We keep hearing the same thing from small electronics and appliance assemblers: one person spends the day putting M3 screws into housings with a hand driver, and some end up missed or loose. I want a desktop automatic screw locking machine for them. You tip in loose M3 cross-recess pan heads, up to 8 mm long, bolt down a fixture, press start, and it drives each one to a set torque of up to 1.2 N m. Allow at least 30 N of push, so the bit stays in the recess. One screw every 5 seconds is fine, wherever it sits.

Fixture and work weigh up to 4 kg on a 180 x 180 mm foot, and the fixtures use M4 screws on a 20 mm grid. Screws can be anywhere over that area, seated 35 to 90 mm above the foot. Some sit at the bottom of a recess 10 mm wide and 15 mm deep. The operator loads from the front and shouldn't have to reach under the head. It all has to stay within 650 mm wide, 750 mm deep and 1,000 mm high, moving parts and hoses included, and two people must be able to lift it, so 50 kg at most. Customers have single-phase 220 V, 50 Hz, and shop air at 5 bar on a G1/4 thread. The emergency stop must cut power to all motion, and the head mustn't drop. An operator should be able to change a worn bit in five minutes.

We'd build 300 a year. We're a small machine and sheet-metal shop with two fitters, and we can look after no more than five moulds or dies for the whole product.

## Design

## Where the screw has to go

The work needs ±90 mm of reach each way. Loading asks for more: the table must come out from under a driver 60 mm square. A 200 mm table moved 150 mm forward has its rear edge 50 mm ahead of the bit and 20 mm ahead of the driver case. So Y travels 300 mm. X has the same travel and belt; its left end also reaches the screw pickup, 130.5 mm left of centre.

Z has 100 mm of stroke. The nozzle parks 120 mm above the table. At full stroke, with 5 mm of float used, the bit's tip is 28 mm above the table, low enough for a seat at 35 mm.

The worst load on the table's guides is Z's 340 N peak on its front corner, 210 mm ahead of the saddle's middle and 100 mm aside. With blocks 48 mm apart along rails 55 mm apart, one block sees 340/4 + 340 × 210/(2 × 48) + 340 × 100/(2 × 55) ≈ 1.14 kN. The table and work, about 59 N and 110 mm ahead, add 59/4 + 59 × 110/(2 × 48) ≈ 0.08 kN, which makes 1.22 kN. It is rated at 2.55 kN.

## Moving the work, not the bridge

| Choice | Taken | Alternative | Why it loses |
|---|---|---|---|
| Y motion | table and work, about 6 kg: 80 N gives 13 m/s² | travelling bridge, about 18 kg | the same drive gives 4.4 m/s² |
| X and Y drive | belt, 72 mm a turn: 500 rpm at 600 mm/s | screw of 10 mm lead | needs 3,600 rpm from a stepper |
| Z drive | ball screw of 10 mm lead: 0.3 N m × 2π/0.01 × 0.9 = 170 N | the same belt and pulley | 0.6 N m at its 250 rpm: 0.6/0.01146 = 52 N, only 15 N over the 37.5 N of the float's springs |
| Holding the screw | vacuum nozzle, 7.95 mm outside | jaws 3 mm thick | opened past a 5.6 mm head they are 11.6 mm wide and miss the 10 mm recess |

The fixed bridge stands on two columns. Each is a channel with a 12 mm web and flanges that bring it to 25 mm. Against the X drive it has a second moment of 77,600 mm⁴, where a flat 12 mm plate has 18,000. Cables rise inside the channel. The beam is a channel too; its web is the bed of the X axis.

## Pressing without crushing

Z alone would push with up to 340 N, so the driver floats 8 mm on a short rail under two springs of 2.5 N/mm. At 5 mm of float they give 2 × 2.5 × 7.5 = 37.5 N. The driver's weight adds about 15 N and the nozzle spring takes 12 N, which leaves about 40 N on the recess.

A flat servo with a 4:1 planetary stage turns the bit at up to 1,000 rpm. It is rated at 0.85 N m and peaks at 2 N m, so 1.2 N m is available for the last moment of tightening, not continuously.

The nozzle can slide back up to 6 mm as it meets the work. A ball chuck holds the bit. To change the bit, take off the cap nut and nozzle, remove one screw, slide up the nose cover, lift the chuck sleeve through the window and pull the bit down.

## One screw at a time

A scoop wheel lifts screws from the hopper and drops them on two vibrating rails 3.2 mm apart, where they hang by their heads. A brush sweeps off the misfits. A disc with four notches carries one screw to the pickup point and its rim holds back the rest. The disc and its ring are sized to place the shank within about 0.2 mm. The nozzle's 6.8 mm mouth gives a 5.6 mm head 0.6 mm each side.

## Stopping

The stop button's two contacts drive a safety relay. It cuts the 48 V supply through a contactor, the presenter's 24 V, the drives' enable and the Z brake's feed. The cooling fan shares the presenter's 24 V, because straight from the logic supply it would run on after a stop. A 10 mm lead can run backwards under the head's weight, so that brake is spring-set.

## Pieces and how 300 a year are made

Four moulds and dies are spent where they replace the most cutting: two extrusion dies and two moulds.

| Pieces | Material | Process and what it asks |
|---|---|---|
| Tray, panels, Y, beam and Z covers | steel DC01, mostly 1.5 mm | laser, fold, powder coat; bend reliefs, bare earth points |
| Deck, columns, saddle, carriage, Z parts | aluminium 6061-T6 | milled; related seats cut in one holding |
| Beam, driver case | aluminium 6063-T6 | extruded, sawn, machined; constant section |
| Gear plate, supply straps | aluminium 5052-H32 | laser cut, then drilled |
| Nose, nozzle, cap nut, bearing sleeves | stainless 303 | turned; bores stepped from the ends |
| Spindle, chuck sleeve | 42CrMo4 | turned, hardened, ground where they run |
| Separator disc | stainless 420 | turned, notched, hardened |
| Feed rails, hood, apron | stainless 304 | laser cut and folded |
| Hopper, scoop wheel | ABS | moulded; draft, cross holes drilled later |
| Presenter sides, partition | acetal | milled or cut from sheet |

Guide rails, belts, motors, ball screw, bearings, drives, PLC, touch panel, safety relay, air units and cable chain are bought.

## Building it with two fitters

1. Earth points go on the tray, then the controls, wired up on their own plate.
2. The deck is built with its posts, Y axis and columns, and set on the tray.
3. The beam, X axis and front cover follow, then the Z axis as one bench-built group.
4. The floating bracket goes on, then the spindle in its nose, the driver and the vacuum head.
5. Chain, air units, both panels, side hatches, Y cover and table.
6. Shelf and presenter last. The presenter shifts under its clamps until its pickup point lies on the nozzle's line.

## Check against the brief

| Target | Verdict |
|---|---|
| Reach 180 x 180 mm, seats at 35 to 90 mm | met: ±150 mm both ways; the bit's tip gets down to 28 mm with 5 mm of float; a carried 8 mm screw clears 112 mm |
| 4 kg, M4 on a 20 mm grid | met: 1.22 kN on the worst-placed guide block, rated at 2.55 kN; 9 x 9 holes |
| Recess 10 mm wide, 15 mm deep | met: 7.95 mm nozzle, 22 mm still free when pushed back |
| 5 s a screw | to be tested; estimate 3.3 s: traverses 0.9, Z moves 1.1, 16 turns 0.96, vacuum and torque 0.3 |
| 1.2 N m | met as a short peak, of which the motor has 2 N m; motor heat and the accuracy of the set torque to be tested |
| 30 N push | to be tested; about 40 N at 5 mm of float, and it needs about 3 mm |
| Loose M3 screws up to 8 mm | feeding to be tested |
| 650 x 750 x 1,000 mm | about 565 x 640 x 865 without the guard, with the table forward and the hose loop at the right end of X; to be worked out with it |
| 50 kg | estimated at 40 to 45 kg without the guard; to be weighed with it |
| Loading clear of the head | met: the 180 mm foot comes 10 mm ahead of the vacuum filter, the head's foremost part |
| 220 V, 5 bar on G1/4 | met: fused C14 inlet; air filter with a G1/4 port, rated at 10 bar |
| Stop cuts motion, head stays up | provided for, the cooling fan included; to be tested |
| Bit change in 5 minutes | to be timed |
| At most five moulds or dies | met: four |
| 300 a year with two fitters | not shown: they have under two fitter-days a machine; the assembly hours must be worked out before release |
| No screw missed or loose | the vacuum switch senses a carried screw, and the driver's controller reports torque and angle as good or bad; to be tried on real housings |

The model still lacks the guard, the move of the stop, buttons and touch panel to its front, and the position switches on X and Z. The trade-offs, of which the first three must change before release:

- The machine is open, and table and head can catch a hand. A clear guard with an interlocked sliding front door must enclose their whole travel, and may add 110 mm of depth and 5 kg at most.
- Only the controller keeps Z from a full stroke over the presenter; there is no latch. This stays open: position switches on X and Z that together cut the Z drive there must be added.
- Fully forward, the table hangs over the touch panel and the emergency stop, which must then be reached under the table's front edge. The stop, the buttons and the touch panel must therefore move to the front of the guard, and the risk assessment has to cover that.
- Another screw size needs a new disc, nozzle and bit, and a new rail spacer where the shank differs.
- The air filter needs draining daily and the vacuum filter cleaning weekly.

design.py (build123d, millimetres) builds the pieces and their assembly, and ends with product, the parts list, where each made piece names the folder of its shop programs. Its other words: bodies: what moves as one, the first standing still; joins: how the copies of a body hold; joints: a tree, each at 0 in the pose drawn; stops: copies that meet at the end of a range; loops: pins that close a linkage; couples: gears, screws, belts and cables; springs: their two ends; order: each copy with the way it comes from, and how far; show: about six seconds of the product at work; carries: the load of its use; yearly: how many are made in a year; spec: the ratings, loads, sizes and flows of such a product; aside: pushed off its place meanwhile; drives: what moves each axis; tools: tool points with their payload; unit: two parts of one bought reducer or screw; harnesses: wires and cables with their ends, holds and runs, cut to length. Part 1 of 9:

FILE: design.py
"""Benchtop screw driving robot, 300 x 300 x 100, with vacuum pickup and a disc presenter."""
import math
from itertools import accumulate

from build123d import *


UP, DOWN, LEFT, RIGHT, FRONT, BACK = (0, 0, 1), (0, 0, -1), (-1, 0, 0), (1, 0, 0), (0, -1, 0), (0, 1, 0)
SIDES = (-1, 1)
CUT = Mode.SUBTRACT

# ---- Sizes. x = 0 is the machine's middle, y = 0 the deck's front edge, z = 0 the bench.
SHEET, THIN, THICK = 1.5, 1, 2  # covers; flags and presenter; brackets
SEAM = 0.2

# Base
BASE_W, DECK_L, DECK_Z, FLOOR_Z = 420, 430, 180, 15
DECK_T = 12
DECK_LIP, REBATE_L, REBATE_SHORT, REBATE_GAP = 3, 27, 11, 88  # the front panel tucks under the lip
INNER_W = BASE_W - 2 * SHEET
LIP_Y, LIP_Z, SLOPE = -80, 40, 30
WING, WING_SCREW = 18, 11  # the panels' side flanges
POST_D, POST_H = 25, DECK_Z - DECK_T - FLOOR_Z - SHEET
POST_CHAMFER, POST_THREAD = 0.5, (8, 21)
POSTS = [(s * x, y) for x, y in ((165, 48), (190, 385)) for s in SIDES]
DECK_SCREW_X, DECK_SCREW_FRONT, DECK_SCREW_REAR = (55, 155), 18, 415
SCREEN_W, SCREEN_H, SCREEN_CUT, SCREEN_SPOT = 200, 146, (192, 138), (-83.5, 75)
SCREEN_LAMP, SCREEN_LAMP_D = (32, 57.5), 2
PANEL_CLAMP_HOLE = [(5, 0)]
BUTTON_X, BUTTON_ROW, BUTTON_HOLE = (81.5, 146.5), (62, 122), 22.3  # IEC 60947-5-1, 22 mm devices
RECESS_X, PORT_Y, PORT_Z, PORT_TOP = (22, 181), -75, 28, 44
PORT_TAB, PORT_TAB_TOP = 22, 35  # the touch panel passes over the left tab
USB_X, USB_PITCH, DSUB_X, DSUB_PITCH, ROCKER_X, ROCKER_CUT = (42, 82), 30, 120, 25, 156.5, (28.5, 22)
FAN_X, INLET_X, BUZZER_SPOT, OUTLET_X, REAR_ROW_Z, FAN_PITCH = 115, -100, (-60, 35), -155, 105, 71.5
SCREEN_BACK, SCREEN_PORTS = 29, {"supply": (-50, 20), "link": (0, 20), "usb": (50, 20)}
INLET_TABS, ROCKER_TABS, FILTER_TABS, BUTTON_TABS = [(-7, 3), (7, 3), (0, 10)], (10, 11), (22, 26), (11, 7)
EARTH_SPOTS = {"mains": (-190, 330), "supplies": (-190, 250), "rear left": (-199, 414), "rear right": (199, 414), "front left": (-196, -40), "front right": (196, -40)}
PORT_STUD, FRONT_STUD, REAR_STUD, EARTH_WASHER = (194, 5), 75, (-135, -30), (8, 4.3, 0.5)
MAINS_FILTER = (38, 28, 48)  # width, height, holes
VENT_W, VENT_L, VENT_PITCH = 4, 50, 10
HATCH, HATCH_R, HATCH_SPOT, HATCH_LAP, HATCH_SCREW_PITCH = (250, 110), 8, (200, 93), 12, 200  # an opening in each side, beside the controls

# Controls on the gear plate
GEAR_W, GEAR_L, GEAR_T, GEAR_Y, GEAR_LIFT = 348, 356, 5, 247, 6
GEAR_Z = FLOOR_Z + SHEET + GEAR_LIFT + GEAR_T
GEAR_FEET = [(s * 166, y) for s in SIDES for y in (77, 189)] + [(166, 412), (-48, 412)]
MOTOR_SUPPLY_SPOT, MAINS_FILTER_SPOT = (-113, 305), (-22, 390)
MOTOR_SUPPLY, SUPPLY_PITCH = (215, 115, (150, 50), 4, 9), 9.5  # length, width, holes, thread, terminals
STRAP_L, STRAP_W, STRAP_T, STRAP_R, STRAP_HOLES = 240, 16, 3, 3, 226  # under the motor supply, which is unscrewed from above and leaves by the rear
DRIVE, CONTROLLER, DRIVE_HEADER = (34, 76), (40, 90), 9  # width and height
DRIVE_X, CONTROLLER_X, DRIVE_Y, DRIVE_L, DRIVE_HOLES = (50, 98, 146), -10, 298, 100, 112
DRIVE_FOOT, DRIVE_SLIDE, CONTROLLER_EARTH = 3, 10, (-8, 80)  # a drive's slotted front foot slides under a keeper, and one screw holds it at the rear
KEEPER_THREAD, KEEPER_SHOULDER, KEEPER_HEAD, KEEPER_SLOT = (3, 4.5), (4, 3.1), (7, 1.8), (0.8, 0.9)  # DIN 923, M3 x 3
DIN_X, DIN_Y, DIN_L, DIN_HOLES, DUCT_SPOT, DUCT = 2, 128, 344, [(-150, 0), (0, 0), (150, 0)], (56, 210), (220, 30, 40)
PLC, LOGIC_SUPPLY = (110, 100, 70, 18, 1), (70, 90, 55, 12, 1)  # width, length, height, terminals in a row, rows on a shoulder
SAFETY_RELAY, CONTACTOR, TERMINAL_ROWS = (22.5, 100, 115, 4, 2), (27, 80, 66, 4, 1), 9
PLC_PORTS, PLC_PORT_H = {"link": -40, "usb": -10, "debug": 20}, 18
TERMINAL_H, POWER_TERMINALS, SIGNAL_TERMINALS = 36, (5, 5.2, {"+": 6, "-": -6}), (13, 4.5, {"+": 22, "-": 15, "S": 8, "s": -8, "n": -15, "p": -22})  # ways, pitch, rows
TIE_BASE, PLUG_OFF, PLUG_LIFT = (19, 4.5), 30, 2.5  # a plug pair lies this far beyond its tie base, and above it

# Belt drive, alike in X and Y: u along the travel, v across, w off the bed
TRAVEL, BED_T = 300, 12
BELT_PITCH, BELT_W, BELT_CENTRES, PULLEY_TEETH = 3, 9, 360, 24  # HTD 3M
PULLEY_R = PULLEY_TEETH * BELT_PITCH / (2 * math.pi)
BELT_BACK, BELT_LAND, BELT_TOOTH = PULLEY_R + 0.8, PULLEY_R - 0.38, 1.15
PULLEY_LIFT, PULLEY_HUB, PULLEY_FACE, PULLEY_FLANGE = 6.5, 7.5, 10.3, 1.2
BELT_MID = PULLEY_LIFT + PULLEY_HUB + PULLEY_FLANGE + PULLEY_FACE / 2 - BED_T
RACE_L, TENSION = 14.7, 6
CLAMP_L, CLAMP_H, CLAMP_V = 21, 13, (5, 19.5)  # stays 7 from the pulleys when the carriage meets a buffer
CLAMP_SLOT, CLAMP_WEB, CLAMP_HOLES, PAD_PITCH = 14.5, 3, (13, 7.5), 10
FORK_V, FORK_HOLES, FLAG_L, FLAG_H, FLAG_FOOT, FLAG_HOLES = -2.5, (8, 16), 16, 8, 16.5, (8, -13.7)  # sensor and screws pass the belt by 1 or more
BUFFER_D, X_BUFFER_D, BUFFER_H, BUFFER_STUD = 10, 15, 8, 5
MOTOR_W, MOTOR_HOLES, MOTOR_PILOT, MOTOR_FLANGE = 56.4, 47.14, 38.1, 5  # NEMA 23
MOTOR_LEAD = (-MOTOR_W / 2 - 6, -47)
# Miniature guides: rail width, height, hole pitch, counterbore depth; block top, underside, width, length, holes along and across, thread depth, grease nipple
GUIDE_15 = dict(w=15, h=10, pitch=40, sink=4.5, top=16, gap=4, wide=32, long=58.8, holes=(25, 25), deep=4, nipple=4.5)
GUIDE_12 = dict(w=12, h=8, pitch=25, sink=4.5, top=13, gap=3, wide=27, long=45.4, holes=(20, 20), deep=3.5, nipple=0)
GUIDE_9 = dict(w=9, h=6.5, pitch=20, sink=3.5, top=10, gap=2, wide=20, long=39.9, holes=(16, 15), deep=3, nipple=0)
X_RAIL, Y_RAIL, Z_RAIL, FLOAT_RAIL = 370, 390, 155, 60
RAIL_PIN, RAIL_PIN_PROUD = (3, 8), 1.5  # each axis's datum rail is pushed against two pins
PRESS = 0.02  # pins are this much larger than their holes, bearings half as much

# Y axis
HEAD_X, HEAD_Y = -136, 108  # the nozzle's axis
TABLE_Y = 108
Y_MID = 218  # the saddle's middle at mid-travel
SADDLE_Y = Y_MID + TABLE_Y - HEAD_Y  # at mid-travel the table's middle is under the bit
Y_RAIL_X, Y_BLOCK_PITCH, Y_BELT_X = 27.5, 48, 3
TABLE_W, TABLE_T, TABLE_Z, TABLE_GRID, TABLE_ROWS = 200, 8, 220, 20, 9
TABLE_BOLTS, TABLE_SHIFT, TABLE_DOWELS = (110, 60), -30, (180, 150)  # a second set of bolt holes sets the table to one side
SADDLE_W, SADDLE_L, SADDLE_GAP, BEARER_W, BEARER_GAP = 120, 80, 2, 10, 4
SADDLE_T, SADDLE_HUMP, SADDLE_PLAY, FLAG_ROOM = 6, 88, 0.5, (26, 22, 4.5)  # the flag's pocket: reach, length, radius
BEARER_NOSE, BEARER_SCREW_PITCH = 8, 32
Y_COVER_W, Y_COVER_H, Y_COVER_SKIRT, Y_COVER_R = 93, 25, 15, 2.5
Y_END_W, Y_END_T, Y_COVER_SCREW_X, Y_COVER_SCREW_H = 84, 10, 25, 9
Y_END_OFF = TRAVEL / 2 + SADDLE_L / 2 + BUFFER_H + Y_END_T / 2
Y_BUFFERS = [(s * 36.5, 16) for s in SIDES]  # a pair on each end block

# Bridge
COLUMN_X, COLUMN_T, COLUMN_Y, COLUMN_L, COLUMN_H = 188, 12, 359, 125, 372
COLUMN_BOLT_PITCH, COLUMN_DOWELS, DOWEL_D = 46, (-34, 10), 5
COLUMN_W, COLUMN_FLANGE, FLANGE_BOLTS = 25, 17, (11, 101)  # a channel, open to its cover; the flanges' bolts lie outside the web's row
COLUMN_COVER_W, COLUMN_SCREW_Z = 27, (291, 417, 543)
WIRE_WAY, WIRE_WAY_SPOT, BEAM_WAY_Y = (12, 44), (200.5, 346), (324, 398)  # from the base up each column
BEAM_Z, BEAM_H, END_T = DECK_Z + COLUMN_H, 118, 5
BEAM_MID, BEAM_L, BEAM_REAR = BEAM_Z + BEAM_H / 2, BASE_W - 2 * END_T, COLUMN_Y + COLUMN_L / 2
BEAM_Y, BEAM_FLOOR, BEAM_ROOF, BEAM_NOSE, BEAM_LIP = 275, 10, 6, (13, 5), (6, 11)
BEAM_COVER_Y, BEAM_COVER_FACE, BEAM_COVER_EDGE, BEAM_COVER_SCREWS = 235, 98, 10.5, (402, 80)
PILLAR_FLATS, PILLAR_THREAD, PILLAR_STUD, PILLAR_DEPTH, PILLAR_RELIEF = 7, 4, 8, 9, (3, 1.5)
X_RAIL_OFF, X_BELT_X = 36, -5
EYE_THREAD, EYE_X = (8, 14), 180  # for two eye bolts DIN 580, by which the machine is hoisted
CARRIAGE_W, CARRIAGE_T, ARM_OFF, ARM_H, X_BUFFER_OFF = 76, 10, 66, 10, 22
CARRIAGE_Y = BEAM_Y - GUIDE_15["top"]
CHAIN_Y, CHAIN_W, CHAIN_H, CHAIN_R, CHAIN_PITCH, CHAIN_INSIDE = 360, 41, 20, 55, 26, (30, 15)
CHAIN_LINKS, CHAIN_FIXED_X, CHAIN_MOVING_X, CHAIN_PIN = 16, 45, -178, 8  # x of its first and last pin
CHAIN_END_L, CHAIN_END_HOLES = 33, (22, 18)
CHAIN_Z = BEAM_Z + BEAM_H
CARRIER_Z, CARRIER_X, CARRIER_NECK, CARRIER_TAB = CHAIN_Z + 2 * CHAIN_R, (-35, 52), 15, 26
CARRIER_T, CARRIER_BEND, CARRIER_LEG, CARRIER_MARGIN = 4, 5, 32, 8
CARRIER_BACK = CHAIN_Y + CHAIN_W / 2 + CARRIER_MARGIN
COMB, COMB_X = (12, 46, 4), (-138, 85)  # strain relief at each end of the chain
CHAIN_LANES, LOOP_R, LOOP_TURN = {"Z": -9, "home": -1.5, "driver": 4.5, "hose": 12}, 52, 54
AIR_X, AIR_Y, AIR_Z, AIR_DEPTH = (-150, 116), 452, 554, 56
GROMMET_HOLE, GROMMET_SPOT, LEAD_GROMMET_HOLE, AIR_LEAD_H = 20, (-92, 10), 6, 36
LEVELS, COLUMN_TIE_PITCH, COLUMN_CLIP_PITCH = ("foot", "middle", "top"), 130, 149
COLUMN_CLIPS = {"driver": (-1, 336, 215, 0, BACK), "X": (1, 333, 193, 5, FRONT), "Z": (1, 358, 238, 5, BACK)}  # side, y and z of the lowest, lean, side of the screws
REGULATOR_X, VALVE_X, EJECTOR_X, VACUUM_SWITCH_X = 31, -50, -92, -130
AIR_BLOCK, AIR_PORT, AIR_PORT_H, AIR_ELBOW, AIR_UNION_L = 40, (13.16, 1.337, 12.5), 26, (13, 22), 16  # G1/4: diameter, pitch, depth
AIR_FILTER_SPOT, AIR_FILTER_HOLES, BOWL_THREAD, BOWL_NECK = (140, 642), 27, 32, (-18, -12)
# Width, height and push-in ports (tube, y) of the air units
VALVE, EJECTOR, VACUUM_SWITCH = (18, 42, [(6, 12), (6, -4)]), (16, 28, [(4, -13), (4, -1), (6, 12)]), (30, 42, [(4, 0)])

# Z axis
Z_COVER_W, Z_COVER_Y, Z_COVER_R, Z_BOTTOM, Z_TOP, Z_MOUTH = 86, 145, 10, 438, 782, (65, 102)
Z_COVER_SCREW_Z = (495, 579, 663)
Z_STROKE, Z_LEAD = 100, 10
Z_PLATE_Y, Z_PLATE_T, Z_PLATE_W, Z_CAP_T = 222, 10, Z_COVER_W - 2 * SHEET, 4
Z_SCREW_Y, Z_RAIL_X, SENSOR_X = 184, 27, -3.5
SLIDE_Z, SLIDE_H, SLIDE_W, SLIDE_T, SLIDE_BOSS, SLIDE_FRONT, NUT_SINK = 583, 50, 81, 7, 48, 168, 8
SLIDE_Y, NUT_Z = Z_PLATE_Y - GUIDE_12["top"], SLIDE_Z + SLIDE_H / 2 - NUT_SINK
NUT_D, NUT_CIRCLE, NUT_RIM, NUT_FLANGE = 24, 32, 40, 10
FIXED_Z, FIXED_H, FIXED_W = SLIDE_Z + SLIDE_H / 2 + BUFFER_H, 16, 44
FIXED_SEAT, FREE_SEAT = 22, 16 - PRESS / 2  # bearings 608 in H7, 688 in N7
FIXED_SHIM, LOCKNUT = (22, 16, 0.3), (13, 6)
FIXED_TOP = FIXED_H + FIXED_SHIM[2]
FIXED_LIP, BEARING_CAP, BEARING_CAP_HOLES, SENSOR_WAY = 2, (42, 30), (32, 18), (6, 5)
FREE_Z, FREE_H, FREE_W = SLIDE_Z - SLIDE_H / 2 - Z_STROKE - BUFFER_H, 10, 32
Z_BUFFER_Y, COUPLING_Z, Z_MOTOR_Z, Z_MOTOR_PLATE = 206, 639, 678, (70, 8)

# Floating head
HEAD_Z, HEAD_PLATE_W, HEAD_PLATE_T = 473, 52, 8
FLOAT, FLOAT_SPARE, SPRING_BAR_Z, SPRING_BAR = 8, 2, 534, (12, 8)  # the guide block stops short of the bar by the spare
FLOAT_RAIL_Y = SLIDE_FRONT - HEAD_PLATE_T
FLOAT_Y, FLOAT_BLOCK_Z = FLOAT_RAIL_Y - GUIDE_12["top"], SPRING_BAR_Z - FLOAT - FLOAT_SPARE - GUIDE_12["long"] / 2
FLOAT_T, FLOAT_H, FLOAT_EAR, FLOAT_POCKET = 8, SPRING_BAR_Z - FLOAT - HEAD_Z, 12, 8.5
FLOAT_SPRING_L, FLOAT_BOLT = 32, (20, 153)
DRIVER_W, DRIVER_CORNER, DRIVER_PLATE_T, LOWER_CAP_T, CASE_H, UPPER_CAP_T = 60, 4, 10, 8, 99, 6
CASE_WALL, CASE_BOLTS, GEAR_MOTOR_CIRCLE, GEAR_MOTOR_PILOT = 2.5, 47, 35, 25
GEARBOX, FLAT_SERVO, SERVO_ENCODER = (42, 41.5), (54, 34), (36, 12)  # diameters and lengths
GEAR_MOTOR_L = GEARBOX[1] + FLAT_SERVO[1] + SERVO_ENCODER[1]
DRIVER_Z = HEAD_Z + DRIVER_PLATE_T
CASE_Z = DRIVER_Z + LOWER_CAP_T
DRIVER_TOP = CASE_Z + CASE_H + UPPER_CAP_T
SOCKET_H, SOCKET_THREAD, PLUG_L, DRIVER_ESD_SPOT = 12, 12, 70, (-7, -18)  # M12 x 1
NOSE_D, NOSE_Z, NOSE_BAND, LOCK_RING = 23, 403, 9, (25, 5)
NOSE_FLANGE, NOSE_THREAD, NOSE_BORE, FINE_PITCH, FINE_RELIEF = (30, 3), 18, 17, 1, (1.6, 2)  # M18 x 1
NOSE_NIP = 0.05  # the flange stands this far above the driver plate, so that the driver's screws clamp it
NOSE_SPIGOT, SPIGOT_SEAT, PILOT_SEAT = (NOSE_D - 0.02, 1.8), 2, 2.5  # centres the driver's lower cap, and with it the gear motor
NOSE_WINDOW, NOSE_WINDOW_Y = (415, 436), 4.5  # at the rear, for the finger that lifts the chuck sleeve
NOSE_COVER, NOSE_COVER_Z, NOSE_COVER_SCREW_Z = (24.7, 23.1, 31), 413, 440  # outside, bore and length of the sleeve over that window
SPINDLE_BEARING, SPINDLE_BEARING_Z, SPINDLE_SHOULDER = (10, 19, 5), (444, 464.5), 12.5  # bearings 6800
BEARING_GAP = SPINDLE_BEARING_Z[1] - SPINDLE_BEARING_Z[0] - SPINDLE_BEARING[2]
SPINDLE_Z, SPINDLE_STEP_Z, SPINDLE_TOP, SPINDLE_HEAD, CHUCK_D = 413, 440, 486, 14, 8
MOTOR_SOCKET, KEY_SLOT = (8.1, 15), (3, 13)  # the motor's shaft floats in the socket, and only its key drives
SLEEVE_Z, SLEEVE_D, SLEEVE_COLLAR, SLEEVE_LAND, SLEEVE_LIFT, BALL_Z, BALL_D = 416, 13, (16, 14), (4, 10), 4, 422, 2.5
BALL_HOLE, DRILL_POINT = (2.6, 2.05), 118  # diameter and depth
BIT_D, BIT_L, BIT_TOP, BIT_FLAT, BIT_FLAT_L = 4, 90, 433, 1, 6  # 4 mm shank with a driving flat
SOCKET_FLAT, SOCKET_FLAT_L = BIT_FLAT + 0.03, BIT_FLAT_L - 0.2
BODY_Z, BODY_STEPS, PORT, PORT_H, PORT_FLAT = 378, (10, 19, 32), (5, 4.5), 14.5, 10.5  # M5 port
CAP_THREAD, BUSH_D, BUSH_L, BUSH_BORE, SEAL_ROOM = 16, 10, 6, 4.3, (6.5, 2)  # M16 x 1
BUSH_Z, BUSH_RING, BUSH_GROOVE = 402, (0.8, 3), 1  # snap ring DIN 7993 B10: wire and gap
CAP_NUT_Z, CAP_NUT_D, CAP_NUT_CONE = 368, 20, 6
NOZZLE_Z, NOZZLE_D = 340, 8
NOZZLE_LIFT, NOZZLE_COLLAR, NOZZLE_BORE, NOZZLE_POCKET, NOZZLE_SPRING_L = 6, (10, 8), 4.6, (5.8, 2.5), 16  # for M3 pan heads
NOZZLE_MOUTH = (6.8, 0.7)  # a cone that leads the head into the pocket
NOZZLE_WAY = (5.8, 37)  # the air way round the bit
NOZZLE_TOP = CAP_NUT_Z + CAP_NUT_CONE + NOZZLE_COLLAR[1]
FLOAT_SPRING = dict(wire=1, outer=8, active_coils=12, free_length=34.5, fitted_length=FLOAT_SPRING_L)  # 2.5 N/mm; the bit presses with 40 N at 5 of float
CHUCK_SPRING = dict(wire=0.6, outer=9.8, active_coils=5, free_length=22, fitted_length=SPINDLE_STEP_Z - SLEEVE_Z - SLEEVE_LAND[1])
NOZZLE_SPRING = dict(wire=0.7, outer=8, active_coils=8, free_length=26, fitted_length=NOZZLE_SPRING_L)  # 7.9 N; the full vacuum draws the collar up with 6.7
ELBOW_OUT, ELBOW_UP, FILTER_L, FILTER_LEAN, FILTER_SPOT = 9, 17, 38, 22, (-111, 66, 519)

# Presenter and its shelf
SHELF_X, SHELF_L, SHELF_W, SHELF_T, SHELF_Z = -219, 210, 156, 10, 223
SHELF_ARM_W, SHELF_ARM_H, SHELF_ARM_END, SHELF_BOLT_Y, SHELF_BOLT_DROP, SHELF_SPACER_D = 16, 26, 418, (322.5, 395.5), 10, 16
SHELF_ARM_X = -(BASE_W + SHELF_ARM_W) / 2
TOE_L, TOE_W, TOE_H, TOE_BOLTS = 60, 14.5, 14, (-20, 8)
FEED_X, FEED_W, FEED_TOP, FEED_STEP = (-318, -122), 126, 372, (-194, 300)
FEED_CORNERS, FEED_NOTCH = (10, 8, 4, 4), (-247, 27, 14)
FEED_BASE_T, FEED_TOE, FEED_SIDE_T, FEED_REBATE = 8, 3.5, 6, 2
FEED_Z, FEED_MID, FEED_INSIDE = SHELF_Z + FEED_BASE_T, sum(FEED_X) / 2, FEED_W - 2 * FEED_SIDE_T
FEED_TIES, APRON_BAR_Z, COVER_SCREW_PITCH = [(-309, 362), (-199.5, 347), (-310, 256)], 262, 90
FEED_TIE_D, FEED_TIE_THREAD, SEPARATOR_POST_D, SEPARATOR_POST_THREAD, VIBRATOR_D, VIBRATOR_SPOT = 6, (3, 8), 10, (4, 12), 8, (1, 7)
LID_X, LID_L, LID_T, DIAL_SPOT, JACK_SPOT, HOOD_ESD_SPOT = -245, 80, 3, (-294, 0), (32, 241), (-302, -36)
LID_TAB, LID_TAB_SPAN, LID_TAB_LIFT = 25, 132, 1.2  # the tabs reach over the sides, above their finger recesses
FILLER_X, FILLER, LID_PLAY = -223.5, (31, 92), 0.6  # the opening under the lid lies wholly over the hopper
WHEEL_X, WHEEL_Z, WHEEL_D, WHEEL_L, WHEEL_HUB, WHEEL_WALL = -283, 292, 108, 41, (14.5, 8), 3
WHEEL_BORE, WHEEL_FLAT = 6, 2.55
VANES, VANE_R, VANE_L, VANE_T, VANE_LEAN = 8, 47, 20, 1.2, 45  # they keep their screws until these are over the rails
DRAFT, RIB_DRAFT, SHUT_OFF, ROOT_R = 1, 0.5, 3, 1
BULKHEAD_X, BULKHEAD = -290, (6, 50, 98)
WORM_HOLES = [(y, z) for y in (-9, 9) for z in (-9, 24)]
HOPPER_X, HOPPER_L, HOPPER_R, HOPPER_WALL, HOPPER_SLOPE, HOPPER_H = -241, 38, 53, 3, 33, 77.5  # its rim reaches the hood
PARTITION_T, PARTITION_Z, PARTITION_GAP, PARTITION_GROOVE = 3, 304, 1, (3.2, 1.5)  # its foot; its gap to the wheel; width and depth of the sides' grooves
PARTITION_X = HOPPER_X - PARTITION_GROOVE[0] / 2
HOPPER_WIRE_WAY, HOPPER_LUG, HOPPER_LEG, INSERT_BOSS = (47, 250), (36, 12), (14, 2.5), 8
BRUSH_POCKET, BRUSH_HOUSING = (10.3, 12.3), (-7.5, 9.5, 17)
BRUSH_X, BRUSH_Z, BRUSH_L, BRUSH_HUB, BRUSH_BORE, BRUSH_SLOT = -223, 330, 14, 12, 3, 3
TRACK_X, TRACK_Z, TRACK_H, TRACK_GAP, HEAD_ROOM = -260, 305, 20, 3.2, 3  # for M3 up to 8 long
TRACK_WING = (20, 12, 35)  # length, reach and slope: the wheel passes 12 away or more, and a screw is 11 from corner to corner
TRACK_WINDOW = TRACK_GAP + 2 * THICK + 1.6
HOLDER_X, HOLDER_L, HOLDER_W, HOLDER_Z, HOLDER_TOP, GUARD_TOP = -178, 24, 26, 270, 316, 319
GUARD_SCREW_PITCH, GUARD_SCREW_Z, GUARD_REACH = 11, 310, 44
LEAF_T, LEAF_W, LEAF_HOLES, LEAF_Z, LEAF_FOOT_H = 0.5, 20, (11, 40), 257, 12
LEAF_LEAN, LEAF_SEAT_TOP = 10, 282.5  # the rails rise as they swing toward the disc, which walks the screws along
DISC_X, DISC_D, DISC_T, NOTCHES = -146, 34, 3, 4
NOTCH_R, NOTCH_CORNER = 15.5, 0.4  # notch and ring hold an M3 shank within 0.2 of the pickup point
SEPARATOR_X, SEPARATOR_W, SEPARATOR_Z, SEPARATOR_FLOOR, SEPARATOR_POST_Y = (-19, 24), 56, 289, 6, 23
PICKUP_X = DISC_X + NOTCH_R
BARRIER_W, BARRIER_GAP, BARRIER_H, BARRIER_LENS = 46, 30, 5, (1, 0.3)
RING_T = 1.5  # lower than the disc: the barrier's beam runs 1 above the disc, where a screw's head is widest
RING_TOP = TRACK_Z - DISC_T + RING_T
DISC_HUB, DISC_ROOT, DISC_BORE, SENSOR_LEAD = (12, 6.5), 0.8, 5, ((12.5, 19.5), 4.5)
DISC_MOTOR_L, REAR_SHAFT = 32, 10
INDEX_Z, INDEX_D, INDEX_T, INDEX_HUB, INDEX_SLIT = 249, 24, 2, (10, 5.5), (2, 7)  # the slits' width and root
INDEX_FORK_X, INDEX_BRACKET_Y, INDEX_FOOT = 17, (2, 22), 11.5

# Screws: standard, and head diameter, head height and key by thread
SCREW_KINDS = {
    "Cap": ("ISO4762", {2.5: (4.5, 2.5, 2), 3: (5.5, 3, 2.5), 4: (7, 4, 3), 5: (8.5, 5, 4), 6: (10, 6, 5), 8: (13, 8, 6)}),
    "Button": ("ISO7380", {3: (5.7, 1.65, 2), 4: (7.6, 2.2, 2.5)}),
    "Pan": ("ISO7045", {3: (5.6, 2.4, 3), 4: (8, 3.1, 4.4)}),
    "Sunk": ("ISO10642", {3: (6.72, 1.86, 2), 4: (8.96, 2.48, 2.5)}),
    "Set": ("ISO4026", {3: (3, 0, 1.5), 4: (4, 0, 2)}),
    "Dog": ("ISO4028", {3: (3, 0, 1.5)}),
}
PITCH = {2.5: 0.45, 3: 0.5, 4: 0.7, 5: 0.8, 6: 1, 8: 1.25}
CLEARANCE = {2.5: 2.9, 3: 3.4, 4: 4.5, 5: 5.5, 6: 6.6, 8: 9}
COUNTERBORE = {2.5: 5, 3: 6, 4: 8, 5: 10, 6: 11, 8: 15}
DOG_POINT, DOG_L = (2, 0.75), 5  # M3: diameter and length of the point; length of the screw
INSERT = (4, 4)  # heat-set M3: hole and length
CLINCH = {3: (4.2, 6.3, 1.5), 4: (5.4, 7.9, 2)}  # hole, body, height
CIRCLIP_10 = dict(groove=9.6, t=1, back=1.8, lug=(3, 3.3), eye=1.5, gap=2.4)  # DIN 471
CIRCLIP_8 = dict(groove=7.6, t=0.8, back=1.5, lug=(2.4, 3.2), eye=1.2, gap=1.8)

# Nylon P-clips for M4, and the standoffs that lift them clear of the thin leads
CLIP_SIZES = {"driver": 7, "X": 10, "Z": 10}
CLIP_W, CLIP_T, CLIP_BEND, CLIP_HOLE, CLIP_LEGS = 10, 1.2, 1, 4.4, 2.6
CLIP_SCREW, CLIP_END, CLIP_WASHER = 8, 13, (9, 4.3, 0.8)  # screw and end of the legs, from the cable's side
STANDOFF_L, STANDOFF_FLATS, STANDOFF_THREAD = 30, 7, (4, 8)

# Grease nipple M6, DIN 71412 A
GREASE_NIPPLE_D = 6  # thread, major diameter
GREASE_NIPPLE_DEEP = 5.5  # length of the thread
GREASE_NIPPLE_AF = 7  # hexagon, across flats
GREASE_NIPPLE_BODY = 3  # height of the hexagon
GREASE_NIPPLE_ANGLE = 0  # the head's lean from the thread's axis
GREASE_NIPPLE_Z = 3  # height at which the head's axis leaves the thread's
GREASE_NIPPLE_OUT = 0  # along the head's axis to its foot
GREASE_NIPPLE_HEAD = 6.5  # diameter of the head's bead, which the coupler grips


# ---- Places
def facing(point, way, across=None):
    """A place at point whose z runs along way."""
    return Plane(origin=point, x_dir=across or (BACK if abs(tuple(way)[0]) > 0.9 else RIGHT), z_dir=way).location


def spot(place, x=0, y=0, z=0):
    return [round(v, 4) for v in (place * Pos(x, y, z)).position]


def way_of(place, x=0, y=0, z=1):
    return [round(v, 6) for v in (place * Pos(x, y, z)).position - place.position]


def grid(dx, dy, x=0, y=0):
    return [(x + a * dx / 2, y + b * dy / 2) for a in SIDES for b in SIDES]


def pair(dx, dy=0, x=0, y=0):
    return [(x + s * dx / 2, y + s * dy / 2) for s in SIDES]


def on_circle(d):
    return grid(d / math.sqrt(2), d / math.sqrt(2))


def rail_holes(guide, length):
    count = int((length - guide["w"] + 2) // guide["pitch"]) + 1
    return [((k - (count - 1) / 2) * guide["pitch"], 0) for k in range(count)]


def chain_headings(bend_x):
    """How far each link has turned from the lower strand, with the middle of the bend at bend_x."""
    knuckle, straight = 2 * math.degrees(math.atan(CHAIN_PITCH / CHAIN_R / 2)), (CHAIN_FIXED_X - bend_x) / CHAIN_PITCH
    for _ in range(10):  # the play in the knuckles evens out the height
        headings = [min(max((k + 0.5 - straight) * knuckle, 0), 180) for k in range(CHAIN_LINKS)]
        knuckle *= sum(CHAIN_PITCH * math.sin(math.radians(turn)) for turn in headings) / (2 * CHAIN_R)
    return headings


def chain_knuckles(x):
    """The angle at each pin of the chain, with the carriage moved by x."""
    bend_x = CHAIN_MOVING_X + x / 2
    for _ in range(10):
        headings = chain_headings(bend_x)
        bend_x += (CHAIN_MOVING_X + x - CHAIN_FIXED_X + sum(CHAIN_PITCH * math.cos(math.radians(turn)) for turn in headings)) / 2
    return [b - a for a, b in zip([0, *headings], headings)]


TRAY_AT, DECK_AT, FRONT_AT = Pos(0, 0, FLOOR_Z), Pos(0, 0, DECK_Z), Pos(0, LIP_Y, LIP_Z)
SLOPE_AT = FRONT_AT * Rot(90 - SLOPE, 0, 0)
SCREEN_AT = SLOPE_AT * Pos(*SCREEN_SPOT)
SCREEN_CLAMPS_AT = [SCREEN_AT * Rot(0, 0, turn) * Pos(SCREEN_CUT[0] / 2 - 0.5, y, -SHEET) for turn in (0, 180) for y in (-40, 40)]
STOP_AT = SLOPE_AT * Pos(BUTTON_X[0], BUTTON_ROW[0])
BUTTONS_AT = [SLOPE_AT * Pos(BUTTON_X[i], BUTTON_ROW[k]) for i, k in ((0, 1), (1, 1), (1, 0))]  # redrive, start, reset
PORTS_AT = facing((0, PORT_Y, PORT_Z), FRONT)
USB_AT = [PORTS_AT * Pos(x, 0, -SHEET) for x in USB_X]
DSUB_AT, ROCKER_AT = PORTS_AT * Pos(DSUB_X, 0, -SHEET), PORTS_AT * Pos(ROCKER_X, 0)
REAR_AT = facing((0, DECK_L, REAR_ROW_Z), FRONT)  # z runs into the base
FAN_AT = REAR_AT * Pos(FAN_X, 0, SHEET)
INLET_AT, BUZZER_AT, OUTLET_AT = [REAR_AT * Pos(x, y) * Rot(0, 180, 0) for x, y in ((INLET_X, 0), BUZZER_SPOT, (OUTLET_X, 0))]
HATCHES_AT = [facing((s * BASE_W / 2, *HATCH_SPOT), (s, 0, 0)) for s in SIDES]
GEAR_AT = Pos(0, GEAR_Y, GEAR_Z)
MOTOR_SUPPLY_AT = Pos(*MOTOR_SUPPLY_SPOT, GEAR_Z + STRAP_T) * Rot(0, 0, -90)
STRAPS_AT = [MOTOR_SUPPLY_AT * Pos(0, s * MOTOR_SUPPLY[2][1] / 2, -STRAP_T) for s in SIDES]
DRIVES_AT, CONTROLLER_AT = [Pos(x, DRIVE_Y, GEAR_Z) for x in DRIVE_X], Pos(CONTROLLER_X, DRIVE_Y, GEAR_Z)
KEEPERS_AT = [drive * Pos(0, -DRIVE_HOLES / 2) for drive in (*DRIVES_AT, CONTROLLER_AT)]
MAINS_FILTER_AT, DIN_AT, DUCT_AT = Pos(*MAINS_FILTER_SPOT, GEAR_Z), Pos(DIN_X, DIN_Y, GEAR_Z), Pos(*DUCT_SPOT, GEAR_Z)
EARTHS_AT = {  # each on the face that takes the ring terminal
    **{name: Pos(x, y, FLOOR_Z + SHEET) for name, (x, y) in EARTH_SPOTS.items()},
    "deck": facing((*EARTH_SPOTS["supplies"], DECK_Z - DECK_T), DOWN), "filter": MAINS_FILTER_AT * Pos(0, 0, MAINS_FILTER[1]),
    "controller": CONTROLLER_AT * facing((CONTROLLER_EARTH[0], DRIVE_L / 2, CONTROLLER_EARTH[1]), BACK),
    "port plate": PORTS_AT * facing((*PORT_STUD, -SHEET), DOWN), "front panel": SLOPE_AT * facing((SHEET - INNER_W / 2, FRONT_STUD, -WING_SCREW), RIGHT),
    "rear panel": REAR_AT * Pos(*REAR_STUD, SHEET)}
EARTH_STUDS_AT = [EARTHS_AT[name] for name in ("port plate", "front panel", "rear panel")]
LOGIC_SUPPLY_AT, CONTACTOR_AT, SAFETY_RELAY_AT, POWER_TERMINALS_AT, SIGNAL_TERMINALS_AT, PLC_AT, *END_CLAMPS_AT = [
    Pos(x, DIN_Y, GEAR_Z + 7.5) for x in (-126, -71, -45.5, -20, 22.5, 107, -164.5, 165.5)]

Y_BED, X_BED = facing((Y_BELT_X, Y_MID, DECK_Z), UP, BACK), facing((X_BELT_X, BEAM_Y, BEAM_MID), FRONT)
BEDS = [(Y_BED, SADDLE_Y - Y_MID), (X_BED, HEAD_X)]  # each with its carriage's place
Z_BED = facing((HEAD_X, Z_PLATE_Y, SLIDE_Z), FRONT, UP)
FLOAT_BED = facing((HEAD_X, FLOAT_RAIL_Y, SPRING_BAR_Z - FLOAT_RAIL / 2), FRONT, UP)
MOTORS_AT = [bed * Pos(BELT_CENTRES / 2, 0, -BED_T) for bed, _ in BEDS]
STEPPERS_AT = [motor * Rot(0, 0, turn) for motor, turn in zip(MOTORS_AT, (0, -90))]
PULLEYS_AT = [motor * Pos(0, 0, PULLEY_LIFT) for motor in MOTORS_AT]
IDLERS_AT = [bed * Pos(-BELT_CENTRES / 2, 0, 0) for bed, _ in BEDS]
BELTS_AT = [bed * Pos(0, 0, BELT_MID) for bed, _ in BEDS]
CLAMPS_AT = [bed * Pos((u // BELT_PITCH + 0.5) * BELT_PITCH, 0, GUIDE_15["top"]) for bed, u in BEDS]  # on the nearest tooth
PADS_AT = [clamp * facing((0, BELT_BACK, BELT_MID - GUIDE_15["top"]), BACK) for clamp in CLAMPS_AT]
FORKS_AT = [bed * Pos(-TRAVEL / 2, FORK_V) for bed, _ in BEDS] + [Z_BED * Pos(0, -SENSOR_X)]
FLAGS_AT = [bed * Pos(u, FORK_V, GUIDE_15["top"]) for bed, u in BEDS] + [Z_BED * Pos(0, -SENSOR_X, GUIDE_12["top"])]
Y_RAILS_AT = [facing((s * Y_RAIL_X, Y_MID, DECK_Z), UP, BACK) for s in SIDES]
Y_BLOCKS_AT = [rail * Pos(SADDLE_Y - Y_MID + s * Y_BLOCK_PITCH / 2, 0) for rail in Y_RAILS_AT for s in SIDES]
X_RAILS_AT = [facing((0, BEAM_Y, BEAM_MID + s * X_RAIL_OFF), FRONT) for s in SIDES]
X_BLOCKS_AT = [rail * Pos(HEAD_X, 0) for rail in X_RAILS_AT]
SADDLE_AT, TABLE_AT, Y_COVER_AT = Pos(0, SADDLE_Y, DECK_Z), Pos(0, TABLE_Y, TABLE_Z), Pos(0, Y_MID, DECK_Z)
BEARERS_AT = [SADDLE_AT * Pos(s * (SADDLE_W - BEARER_W) / 2, 0) for s in SIDES]
Y_ENDS_AT = [Pos(0, Y_MID + s * Y_END_OFF, DECK_Z) for s in SIDES]

COLUMNS_AT = [Pos(s * COLUMN_X, COLUMN_Y, DECK_Z) for s in SIDES]
DOWELS_AT = [column * Pos(0, y, z - 8) for z in (0, COLUMN_H) for column in COLUMNS_AT for y in COLUMN_DOWELS]
BEAM_AT, BEAM_COVER_AT, BEAM_BACK_AT = Pos(0, BEAM_Y, BEAM_MID), Pos(0, BEAM_COVER_Y, BEAM_MID), facing((0, BEAM_REAR + SHEET, BEAM_MID), FRONT)
ENDS_AT = [Pos(s * (BEAM_L + END_T) / 2, BEAM_Y, BEAM_MID) for s in SIDES]
PILLARS_AT = [facing((x, BEAM_Y, BEAM_MID + z), FRONT, UP) for x, z in grid(*BEAM_COVER_SCREWS)]
CARRIAGE_AT = facing((HEAD_X, CARRIAGE_Y, BEAM_MID), FRONT)
ARMS_AT = [CARRIAGE_AT * Pos(0, s * ARM_OFF, CARRIAGE_T) for s in SIDES]
ARM_L = CARRIAGE_Y - CARRIAGE_T - Z_PLATE_Y - Z_PLATE_T
CARRIER_AT = Pos(HEAD_X, Z_PLATE_Y + Z_PLATE_T, CARRIER_Z)
CHAIN_ENDS_AT = [Pos(x, CHAIN_Y, z + CHAIN_H / 2) for x, z in ((CHAIN_MOVING_X, CARRIER_Z), (CHAIN_FIXED_X, CHAIN_Z))]
CHAIN_LINKS_AT = list(accumulate(chain_knuckles(0), lambda link, turn: link * Pos(-CHAIN_PITCH, 0) * Rot(0, turn, 0), initial=CHAIN_ENDS_AT[1] * Pos(CHAIN_PITCH, 0)))[1:]
TIE_MOUNT_AT = facing((COLUMN_T / 2 - COLUMN_X, 312, COLUMN_SCREW_Z[1]), RIGHT)
RAISED_CLIPS = {  # a cable runs along y of its clip, and the screw lies toward x
    **{name: facing((x, y, BEAM_Z + BEAM_FLOOR + STANDOFF_L), UP, way) for name, x, y, way in (
        ("driver right", 85, 356, FRONT), ("driver centre", -28, 346, (0.1, -1, 0)), ("driver left", -142, 336, FRONT), ("X beam", 150, 385, BACK))},
    "driver deck": facing((-135, 330, DECK_Z - DECK_T - STANDOFF_L), DOWN, (-0.1, -1, 0))}
CLIPS = {**RAISED_CLIPS, "Z beam": facing((163, 360, CHAIN_Z - BEAM_ROOF), DOWN, (-0.25, 1, 0)),
         **{f"{name} {level}": Pos(s * (COLUMN_X + COLUMN_T / 2), y, z) * Rot(-lean, 0, 0) * facing((0, 0, k * COLUMN_CLIP_PITCH), (s, 0, 0), way)
            for name, (s, y, z, lean, way) in COLUMN_CLIPS.items() for k, level in enumerate(LEVELS)}}
CLIP_D = {name: CLIP_SIZES[name.split()[0]] for name in CLIPS}
CLIPS_OF = {d: [name for name in CLIPS if CLIP_D[name] == d] for d in CLIP_SIZES.values()}
CLIP_SEATS = {name: at * Pos(CLIP_D[name] / 2 + CLIP_SCREW, 0) for name, at in CLIPS.items()}
STANDOFFS_AT = [CLIP_SEATS[name] * Pos(0, 0, -STANDOFF_L) for name in RAISED_CLIPS]
LOOP_TIES_AT = [Pos(COMB_X[0], CHAIN_Y + CHAIN_LANES["driver"] - LOOP_R, CARRIER_Z) * Rot(0, 0, -LOOP_TURN) * Pos(0, LOOP_R),  # driver cable
                facing((-93, CARRIER_BACK, CARRIER_Z + 14), FRONT) * Rot(0, 0, 35)]  # vacuum hose
NECK_TIES_AT = [CARRIER_AT * Pos(CARRIER_NECK - x, y, -CARRIER_T) * Rot(0, 0, turn) for x, y, turn in ((4, 36, 90), (12, 52, 55))]  # Z home lead, Z motor cables
COMBS_AT = [Pos(x, CHAIN_Y, z) for x, z in zip(COMB_X, (CARRIER_Z, CHAIN_Z))]
AIR_AT = Pos(0, BEAM_REAR + SHEET, AIR_Z)
REGULATOR_AT, VALVE_AT, EJECTOR_AT, VACUUM_SWITCH_AT = [Pos(x, AIR_Y, AIR_Z + THICK) for x in (REGULATOR_X, VALVE_X, EJECTOR_X, VACUUM_SWITCH_X)]
AIR_FILTER_AT = Pos(AIR_FILTER_SPOT[0], AIR_Y, AIR_FILTER_SPOT[1])
AIR_PORTS = [facing((s * AIR_BLOCK / 2, 0, 0), (s, 0, 0), (0, -s, 0)) for s in SIDES]  # outlet and inlet of the filter
REGULATOR_PORTS = [Pos(0, 0, AIR_PORT_H) * port for port in AIR_PORTS]
AIR_FITTINGS_AT, AIR_UNION_AT = [REGULATOR_AT * port for port in REGULATOR_PORTS], AIR_FILTER_AT * AIR_PORTS[0]
LEAD_GROMMETS_AT = [facing((x, BEAM_REAR + SHEET, AIR_Z + THICK + AIR_LEAD_H), FRONT) for x in (VALVE_X, VACUUM_SWITCH_X)]
TIE_BASES = {  # a bundle runs along x of its base
    **{name: facing((x, y, FLOOR_Z + SHEET), UP, way) for name, x, y, way in (
        ("floor rear", 196, 300, FRONT), ("floor middle", 196, 170, FRONT), ("floor front", 196, 40, FRONT), ("lip right", 62, -16, LEFT), ("lip left", -70, -16, LEFT),
        ("floor corner", -165, 16, LEFT), ("floor data", 0, 30, LEFT))},
    **{name: facing((-INNER_W / 2, y, z), RIGHT, UP) for name, y, z in (("wall", 345, 85), ("wall front", 58, 95))},
    "button plug": SLOPE_AT * facing((42, 112, -SHEET), DOWN, FRONT),
    "buzzer plug": REAR_AT * Pos(-140, 35, SHEET),
    **{name: facing((x, y, GEAR_Z), UP) for name, x, y in (("plate", 110, 380), ("plate rear", 90, 408))},
    **{name: facing((x, y, DECK_Z - DECK_T), DOWN, way) for name, x, y, way in (
        ("deck corner", -160, 358, RIGHT), ("deck left", -112, 280, FRONT), ("deck middle", -28, 200, RIGHT), ("deck right", 150, 325, FRONT), ("deck front", 95, 200, (-1, -1, 0)),
        ("deck mains", -185, 115, (0.5, 1, 0)))},
    **{name: facing((x, y, BEAM_Z + BEAM_FLOOR), UP, LEFT) for name, x, y in (("beam left", -155, 380), ("beam middle", -38, 374), ("beam right", 92, 378), ("beam rear", -18, 394))},
    **{f"column {level}": facing((-COLUMN_X - COLUMN_T / 2, 376, 240 + k * COLUMN_TIE_PITCH), LEFT, DOWN) for k, level in enumerate(LEVELS)},
    "z plate": facing((HEAD_X + SENSOR_X, Z_PLATE_Y, 652), FRONT, UP),
    "rear panel": facing((-192, DECK_L, 145), BACK, DOWN),
    "shelf arm": facing((SHELF_ARM_X - SHELF_ARM_W / 2, 362, SHELF_Z - SHELF_T - SHELF_ARM_H / 2), LEFT, BACK)}
BUFFERS_AT = [
    *[end * facing((x, -s * Y_END_T / 2, z), (0, -s, 0)) for x, z in Y_BUFFERS for end, s in zip(Y_ENDS_AT, SIDES)],
    facing((HEAD_X, Z_BUFFER_Y, FREE_Z), UP), facing((HEAD_X, Z_BUFFER_Y, FIXED_Z), DOWN)]
X_BUFFERS_AT = [facing((s * BEAM_L / 2, CARRIAGE_Y - CARRIAGE_T / 2, BEAM_MID + X_BUFFER_OFF), (-s, 0, 0)) for s in SIDES]


def on_screw(z):
    return Pos(HEAD_X, Z_SCREW_Y, z)


def on_bit(z):
    return Pos(HEAD_X, HEAD_Y, z)


def on_track(x, z):
    return Pos(x, HEAD_Y, z)


def leaf_seat(side, z):
    """How far the seat of a leaf spring lies from the rail holder's middle at the height z."""
    return side * HOLDER_L / 2 + (LEAF_SEAT_TOP - z) * math.tan(math.radians(LEAF_LEAN))


Z_PLATE_AT, Z_CAP_AT = Pos(HEAD_X, Z_PLATE_Y, Z_BOTTOM), Pos(HEAD_X, Z_PLATE_Y, Z_TOP - Z_CAP_T)
Z_MOTOR_AT, NUT_OIL_WAY = on_screw(Z_MOTOR_Z) * Rot(180, 0, 0), facing((NUT_RIM / 2, 0, NUT_FLANGE / 2), RIGHT)
HEAD_PLATE_AT, SPRING_BAR_AT, FLOAT_PLATE_AT = Pos(HEAD_X, FLOAT_RAIL_Y, HEAD_Z), Pos(HEAD_X, FLOAT_RAIL_Y, SPRING_BAR_Z), Pos(HEAD_X, FLOAT_Y, HEAD_Z)
FLOAT_BLOCK_AT = facing((HEAD_X, FLOAT_RAIL_Y, FLOAT_BLOCK_Z), FRONT, UP)
FLOAT_BOLTS_AT = [Pos(HEAD_X + s * FLOAT_BOLT[0], FLOAT_BOLT[1], SPRING_BAR_Z - FLOAT_SPRING_L) for s in SIDES]
Z_RAILS_AT = [Z_BED * Pos(-Z_STROKE / 2, s * Z_RAIL_X) for s in SIDES]
Z_BLOCKS_AT = [Z_BED * Pos(0, s * Z_RAIL_X) for s in SIDES]
RAIL_PINS_AT = [rail * Pos(s * run, side * (guide["w"] + RAIL_PIN[0]) / 2, RAIL_PIN_PROUD - RAIL_PIN[1]) for rail, guide, run, side in (
    (Y_RAILS_AT[0], GUIDE_9, 140, 1), (X_RAILS_AT[0], GUIDE_15, 140, -1), (Z_RAILS_AT[0], GUIDE_12, 50, -1)) for s in SIDES]
ELBOW_AT = facing((HEAD_X, HEAD_Y - PORT_FLAT, BODY_Z + PORT_H), FRONT)
FILTER_AT = Pos(*FILTER_SPOT) * Rot(0, FILTER_LEAN, 0)
TUBE_AT = Pos(*spot(ELBOW_AT, 0, ELBOW_UP, ELBOW_OUT))

SHELF_AT, SHELF_ARM_AT = on_track(SHELF_X, SHELF_Z), on_track(SHELF_ARM_X, SHELF_Z - SHELF_T)
SHELF_SPACERS_AT = [facing((-BASE_W / 2, y, SHELF_Z - SHELF_T - SHELF_BOLT_DROP), RIGHT) for y in SHELF_BOLT_Y]

TOES_AT = [SHELF_AT * Rot(0, 0, turn) * Pos(s * (SHELF_L - TOE_L + 2) / 2, -SHELF_W / 2) for turn in (0, 180) for s in SIDES]
FEED_AT = on_track(FEED_MID, FEED_Z)
FEED_SIDES_AT = [FEED_AT * Pos(0, s * (FEED_W - FEED_SIDE_T) / 2) for s in SIDES]
FEED_TIES_AT = [on_track(x, z) * Rot(90, 0, 0) for x, z in FEED_TIES]
APRON_BAR_AT, PARTITION_AT = on_track(FEED_X[1] - FEED_REBATE - FEED_TIE_D / 2, APRON_BAR_Z) * Rot(90, 0, 0), facing((PARTITION_X, HEAD_Y, WHEEL_Z), RIGHT)
LID_AT, DIAL_AT = on_track(LID_X, FEED_TOP - 1), on_track(DIAL_SPOT[0], FEED_TOP - 1) * Pos(0, DIAL_SPOT[1])
JACK_AT = facing((FEED_X[1] - 1, HEAD_Y + JACK_SPOT[0], JACK_SPOT[1]), RIGHT)
DC_PLUG_AT, DC_BOOT = JACK_AT * Rot(0, 0, 55), (18, 7)
BULKHEAD_AT, HOPPER_AT = on_track(BULKHEAD_X, FEED_Z), on_track(HOPPER_X, WHEEL_Z)
WHEEL_MOTOR_AT, WHEEL_AT = facing((BULKHEAD_X, HEAD_Y, WHEEL_Z), RIGHT), facing((WHEEL_X, HEAD_Y, WHEEL_Z), RIGHT)
BRUSH_MOTOR_AT = facing((BRUSH_X, HEAD_Y, BRUSH_Z), LEFT, UP)
BRUSH_AT = BRUSH_MOTOR_AT * Pos(0, 0, 1)
HOLDER_AT, LEAF_FOOT_AT, TRACK_AT, GUARD_AT = [on_track(HOLDER_X, z) for z in (HOLDER_Z, FEED_Z, TRACK_Z - TRACK_H, GUARD_TOP)]
LEAVES_AT = [on_track(HOLDER_X + leaf_seat(s, LEAF_Z), LEAF_Z) * Rot(0, -LEAF_LEAN, 0) * facing((0, 0, 0), (s, 0, 0)) for s in SIDES]
VIBRATOR_AT = HOLDER_AT * Pos(VIBRATOR_SPOT[0], 0, VIBRATOR_SPOT[1]) * Rot(90, 0, 0)
SEPARATOR_AT, DISC_AT = on_track(DISC_X, SEPARATOR_Z), on_track(DISC_X, TRACK_Z - DISC_T)
INDEX_AT, INDEX_BRACKET_AT = on_track(DISC_X, INDEX_Z), on_track(DISC_X + INDEX_FORK_X, FEED_Z)
INDEX_FORK_AT = INDEX_AT * facing((INDEX_FORK_X, 0, INDEX_T / 2), LEFT)
SEPARATOR_POSTS_AT = [on_track(DISC_X, FEED_Z) * Pos(0, s * SEPARATOR_POST_Y) for s in SIDES]
BOARD, BOARD_HOLES, BOARD_LIFT, BOARD_WASHER = (60, 52, 1.6), (52, 44), 4, (7, 3.2, 0.5)
BOARD_SOCKETS = {"Inlet": ("J1", 14, -21.5, 180), "Scoop": ("J2", -26, -9, 90), "Brush": ("J3", -26, 1, 90), "Vibrator": ("J4", -26, 11, 90),  # reference, x, y, turn
                 "Disc": ("J5", 25.5, 4, 90), "Sensor": ("J6", 13, 22, 0), "Dial": ("J7", -11, 22, 0), "Index": ("J8", 25.5, -8, 90)}
BOARD_AT = facing((-165, HEAD_Y + FEED_INSIDE / 2 - BOARD_LIFT, 265), FRONT)


# ---- Fastenings
class Screws:
    """Like screws at spots on faces whose z points to the heads. grip: from the face to the thread or nut; sink: depth of the counterbore."""
    placed = {}

    def __init__(self, kind, d, length, faces, spots, grip, sink=0, clinch=False, insert=False):
        self.kind, self.d, self.length, self.grip, self.sink = kind, d, length, grip, sink
        self.faces = [face * Pos(x, y) for face in (faces if isinstance(faces, list) else [faces]) for x, y in spots]
        self.names = self.enter(f"{kind} screw M{d}x{length}", [face * Pos(0, 0, -sink) for face in self.faces])
        self.nuts = self.enter(f"Clinch nut M{d}", [face * Pos(0, 0, -grip) * Rot(180, 0, 0) for face in self.faces]) if clinch else []
        self.inserts = self.enter(f"Insert M{d}", [face * Pos(0, 0, -grip) for face in self.faces]) if insert else []

    def enter(self, piece, places):
        there = self.placed.setdefault(piece, [])
        there += places
        return [f"{piece}-{k + 1}" for k in range(len(there) - len(places), len(there))]


def lifted(places, z):
    return [place * Pos(0, 0, z) for place in places]


def under(place, z=0):
    return place * Pos(0, 0, -z) * Rot(0, 180, 0)


def both_sides(half, y=0, z=0, at=Pos()):
    return [at * facing((s * half, y, z), (s, 0, 0)) for s in SIDES]


def rail_screws(guide, length, places, screw):
    return Screws("Cap", 3, screw, lifted(places, guide["h"]), rail_holes(guide, length), guide["h"], guide["sink"])


ONE = [(0, 0)]
POST_BOLTS = Screws("Cap", 8, 20, DECK_AT, POSTS, DECK_T, 8.5)
FRONT_TOP_SCREWS = Screws("Pan", 4, 8, DECK_AT, [(s * x, DECK_SCREW_FRONT) for x in DECK_SCREW_X for s in SIDES], DECK_LIP + SHEET, clinch=True)
REAR_TOP_SCREWS = Screws("Pan", 4, 16, DECK_AT, pair(2 * DECK_SCREW_X[1], y=DECK_SCREW_REAR), DECK_T + SHEET, clinch=True)
FRONT_SIDE_SCREWS = Screws("Button", 3, 6, [f for up in (30, 125) for f in both_sides(BASE_W / 2, up, -WING_SCREW, SLOPE_AT)], ONE, 2 * SHEET, clinch=True)
REAR_SIDE_SCREWS = Screws("Button", 3, 6, [f for z in (40, 145) for f in both_sides(BASE_W / 2, DECK_L - WING_SCREW, z)], ONE, 2 * SHEET, clinch=True)
HATCH_SCREWS = Screws("Button", 3, 6, lifted(HATCHES_AT, THIN), grid(HATCH_SCREW_PITCH, HATCH[1] + HATCH_LAP), THIN + SHEET, clinch=True)
PORT_PLATE_SCREWS = Screws("Button", 3, 6, TRAY_AT * Pos(0, PORT_Y + 12, 2 * SHEET), [(RECESS_X[0] - 4, 0), (RECESS_X[1] + 4, 0)], 2 * SHEET, clinch=True)
PANEL_CLAMP_SCREWS = Screws("Pan", 4, 16, [under(clamp * Pos(*PANEL_CLAMP_HOLE[0]), 16) for clamp in SCREEN_CLAMPS_AT], ONE, 3)
USB_SCREWS = Screws("Pan", 3, 6, lifted(USB_AT, SHEET), pair(USB_PITCH), SHEET)
DSUB_SCREWS = Screws("Cap", 2.5, 5, DSUB_AT * Pos(0, 0, SHEET), pair(DSUB_PITCH), SHEET)
FAN_SCREWS = Screws("Pan", 4, 8, under(FAN_AT, SHEET), grid(FAN_PITCH, FAN_PITCH), SHEET)
INLET_SCREWS = Screws("Sunk", 3, 8, INLET_AT * Pos(0, 0, 3), pair(40), 3 + SHEET, clinch=True)
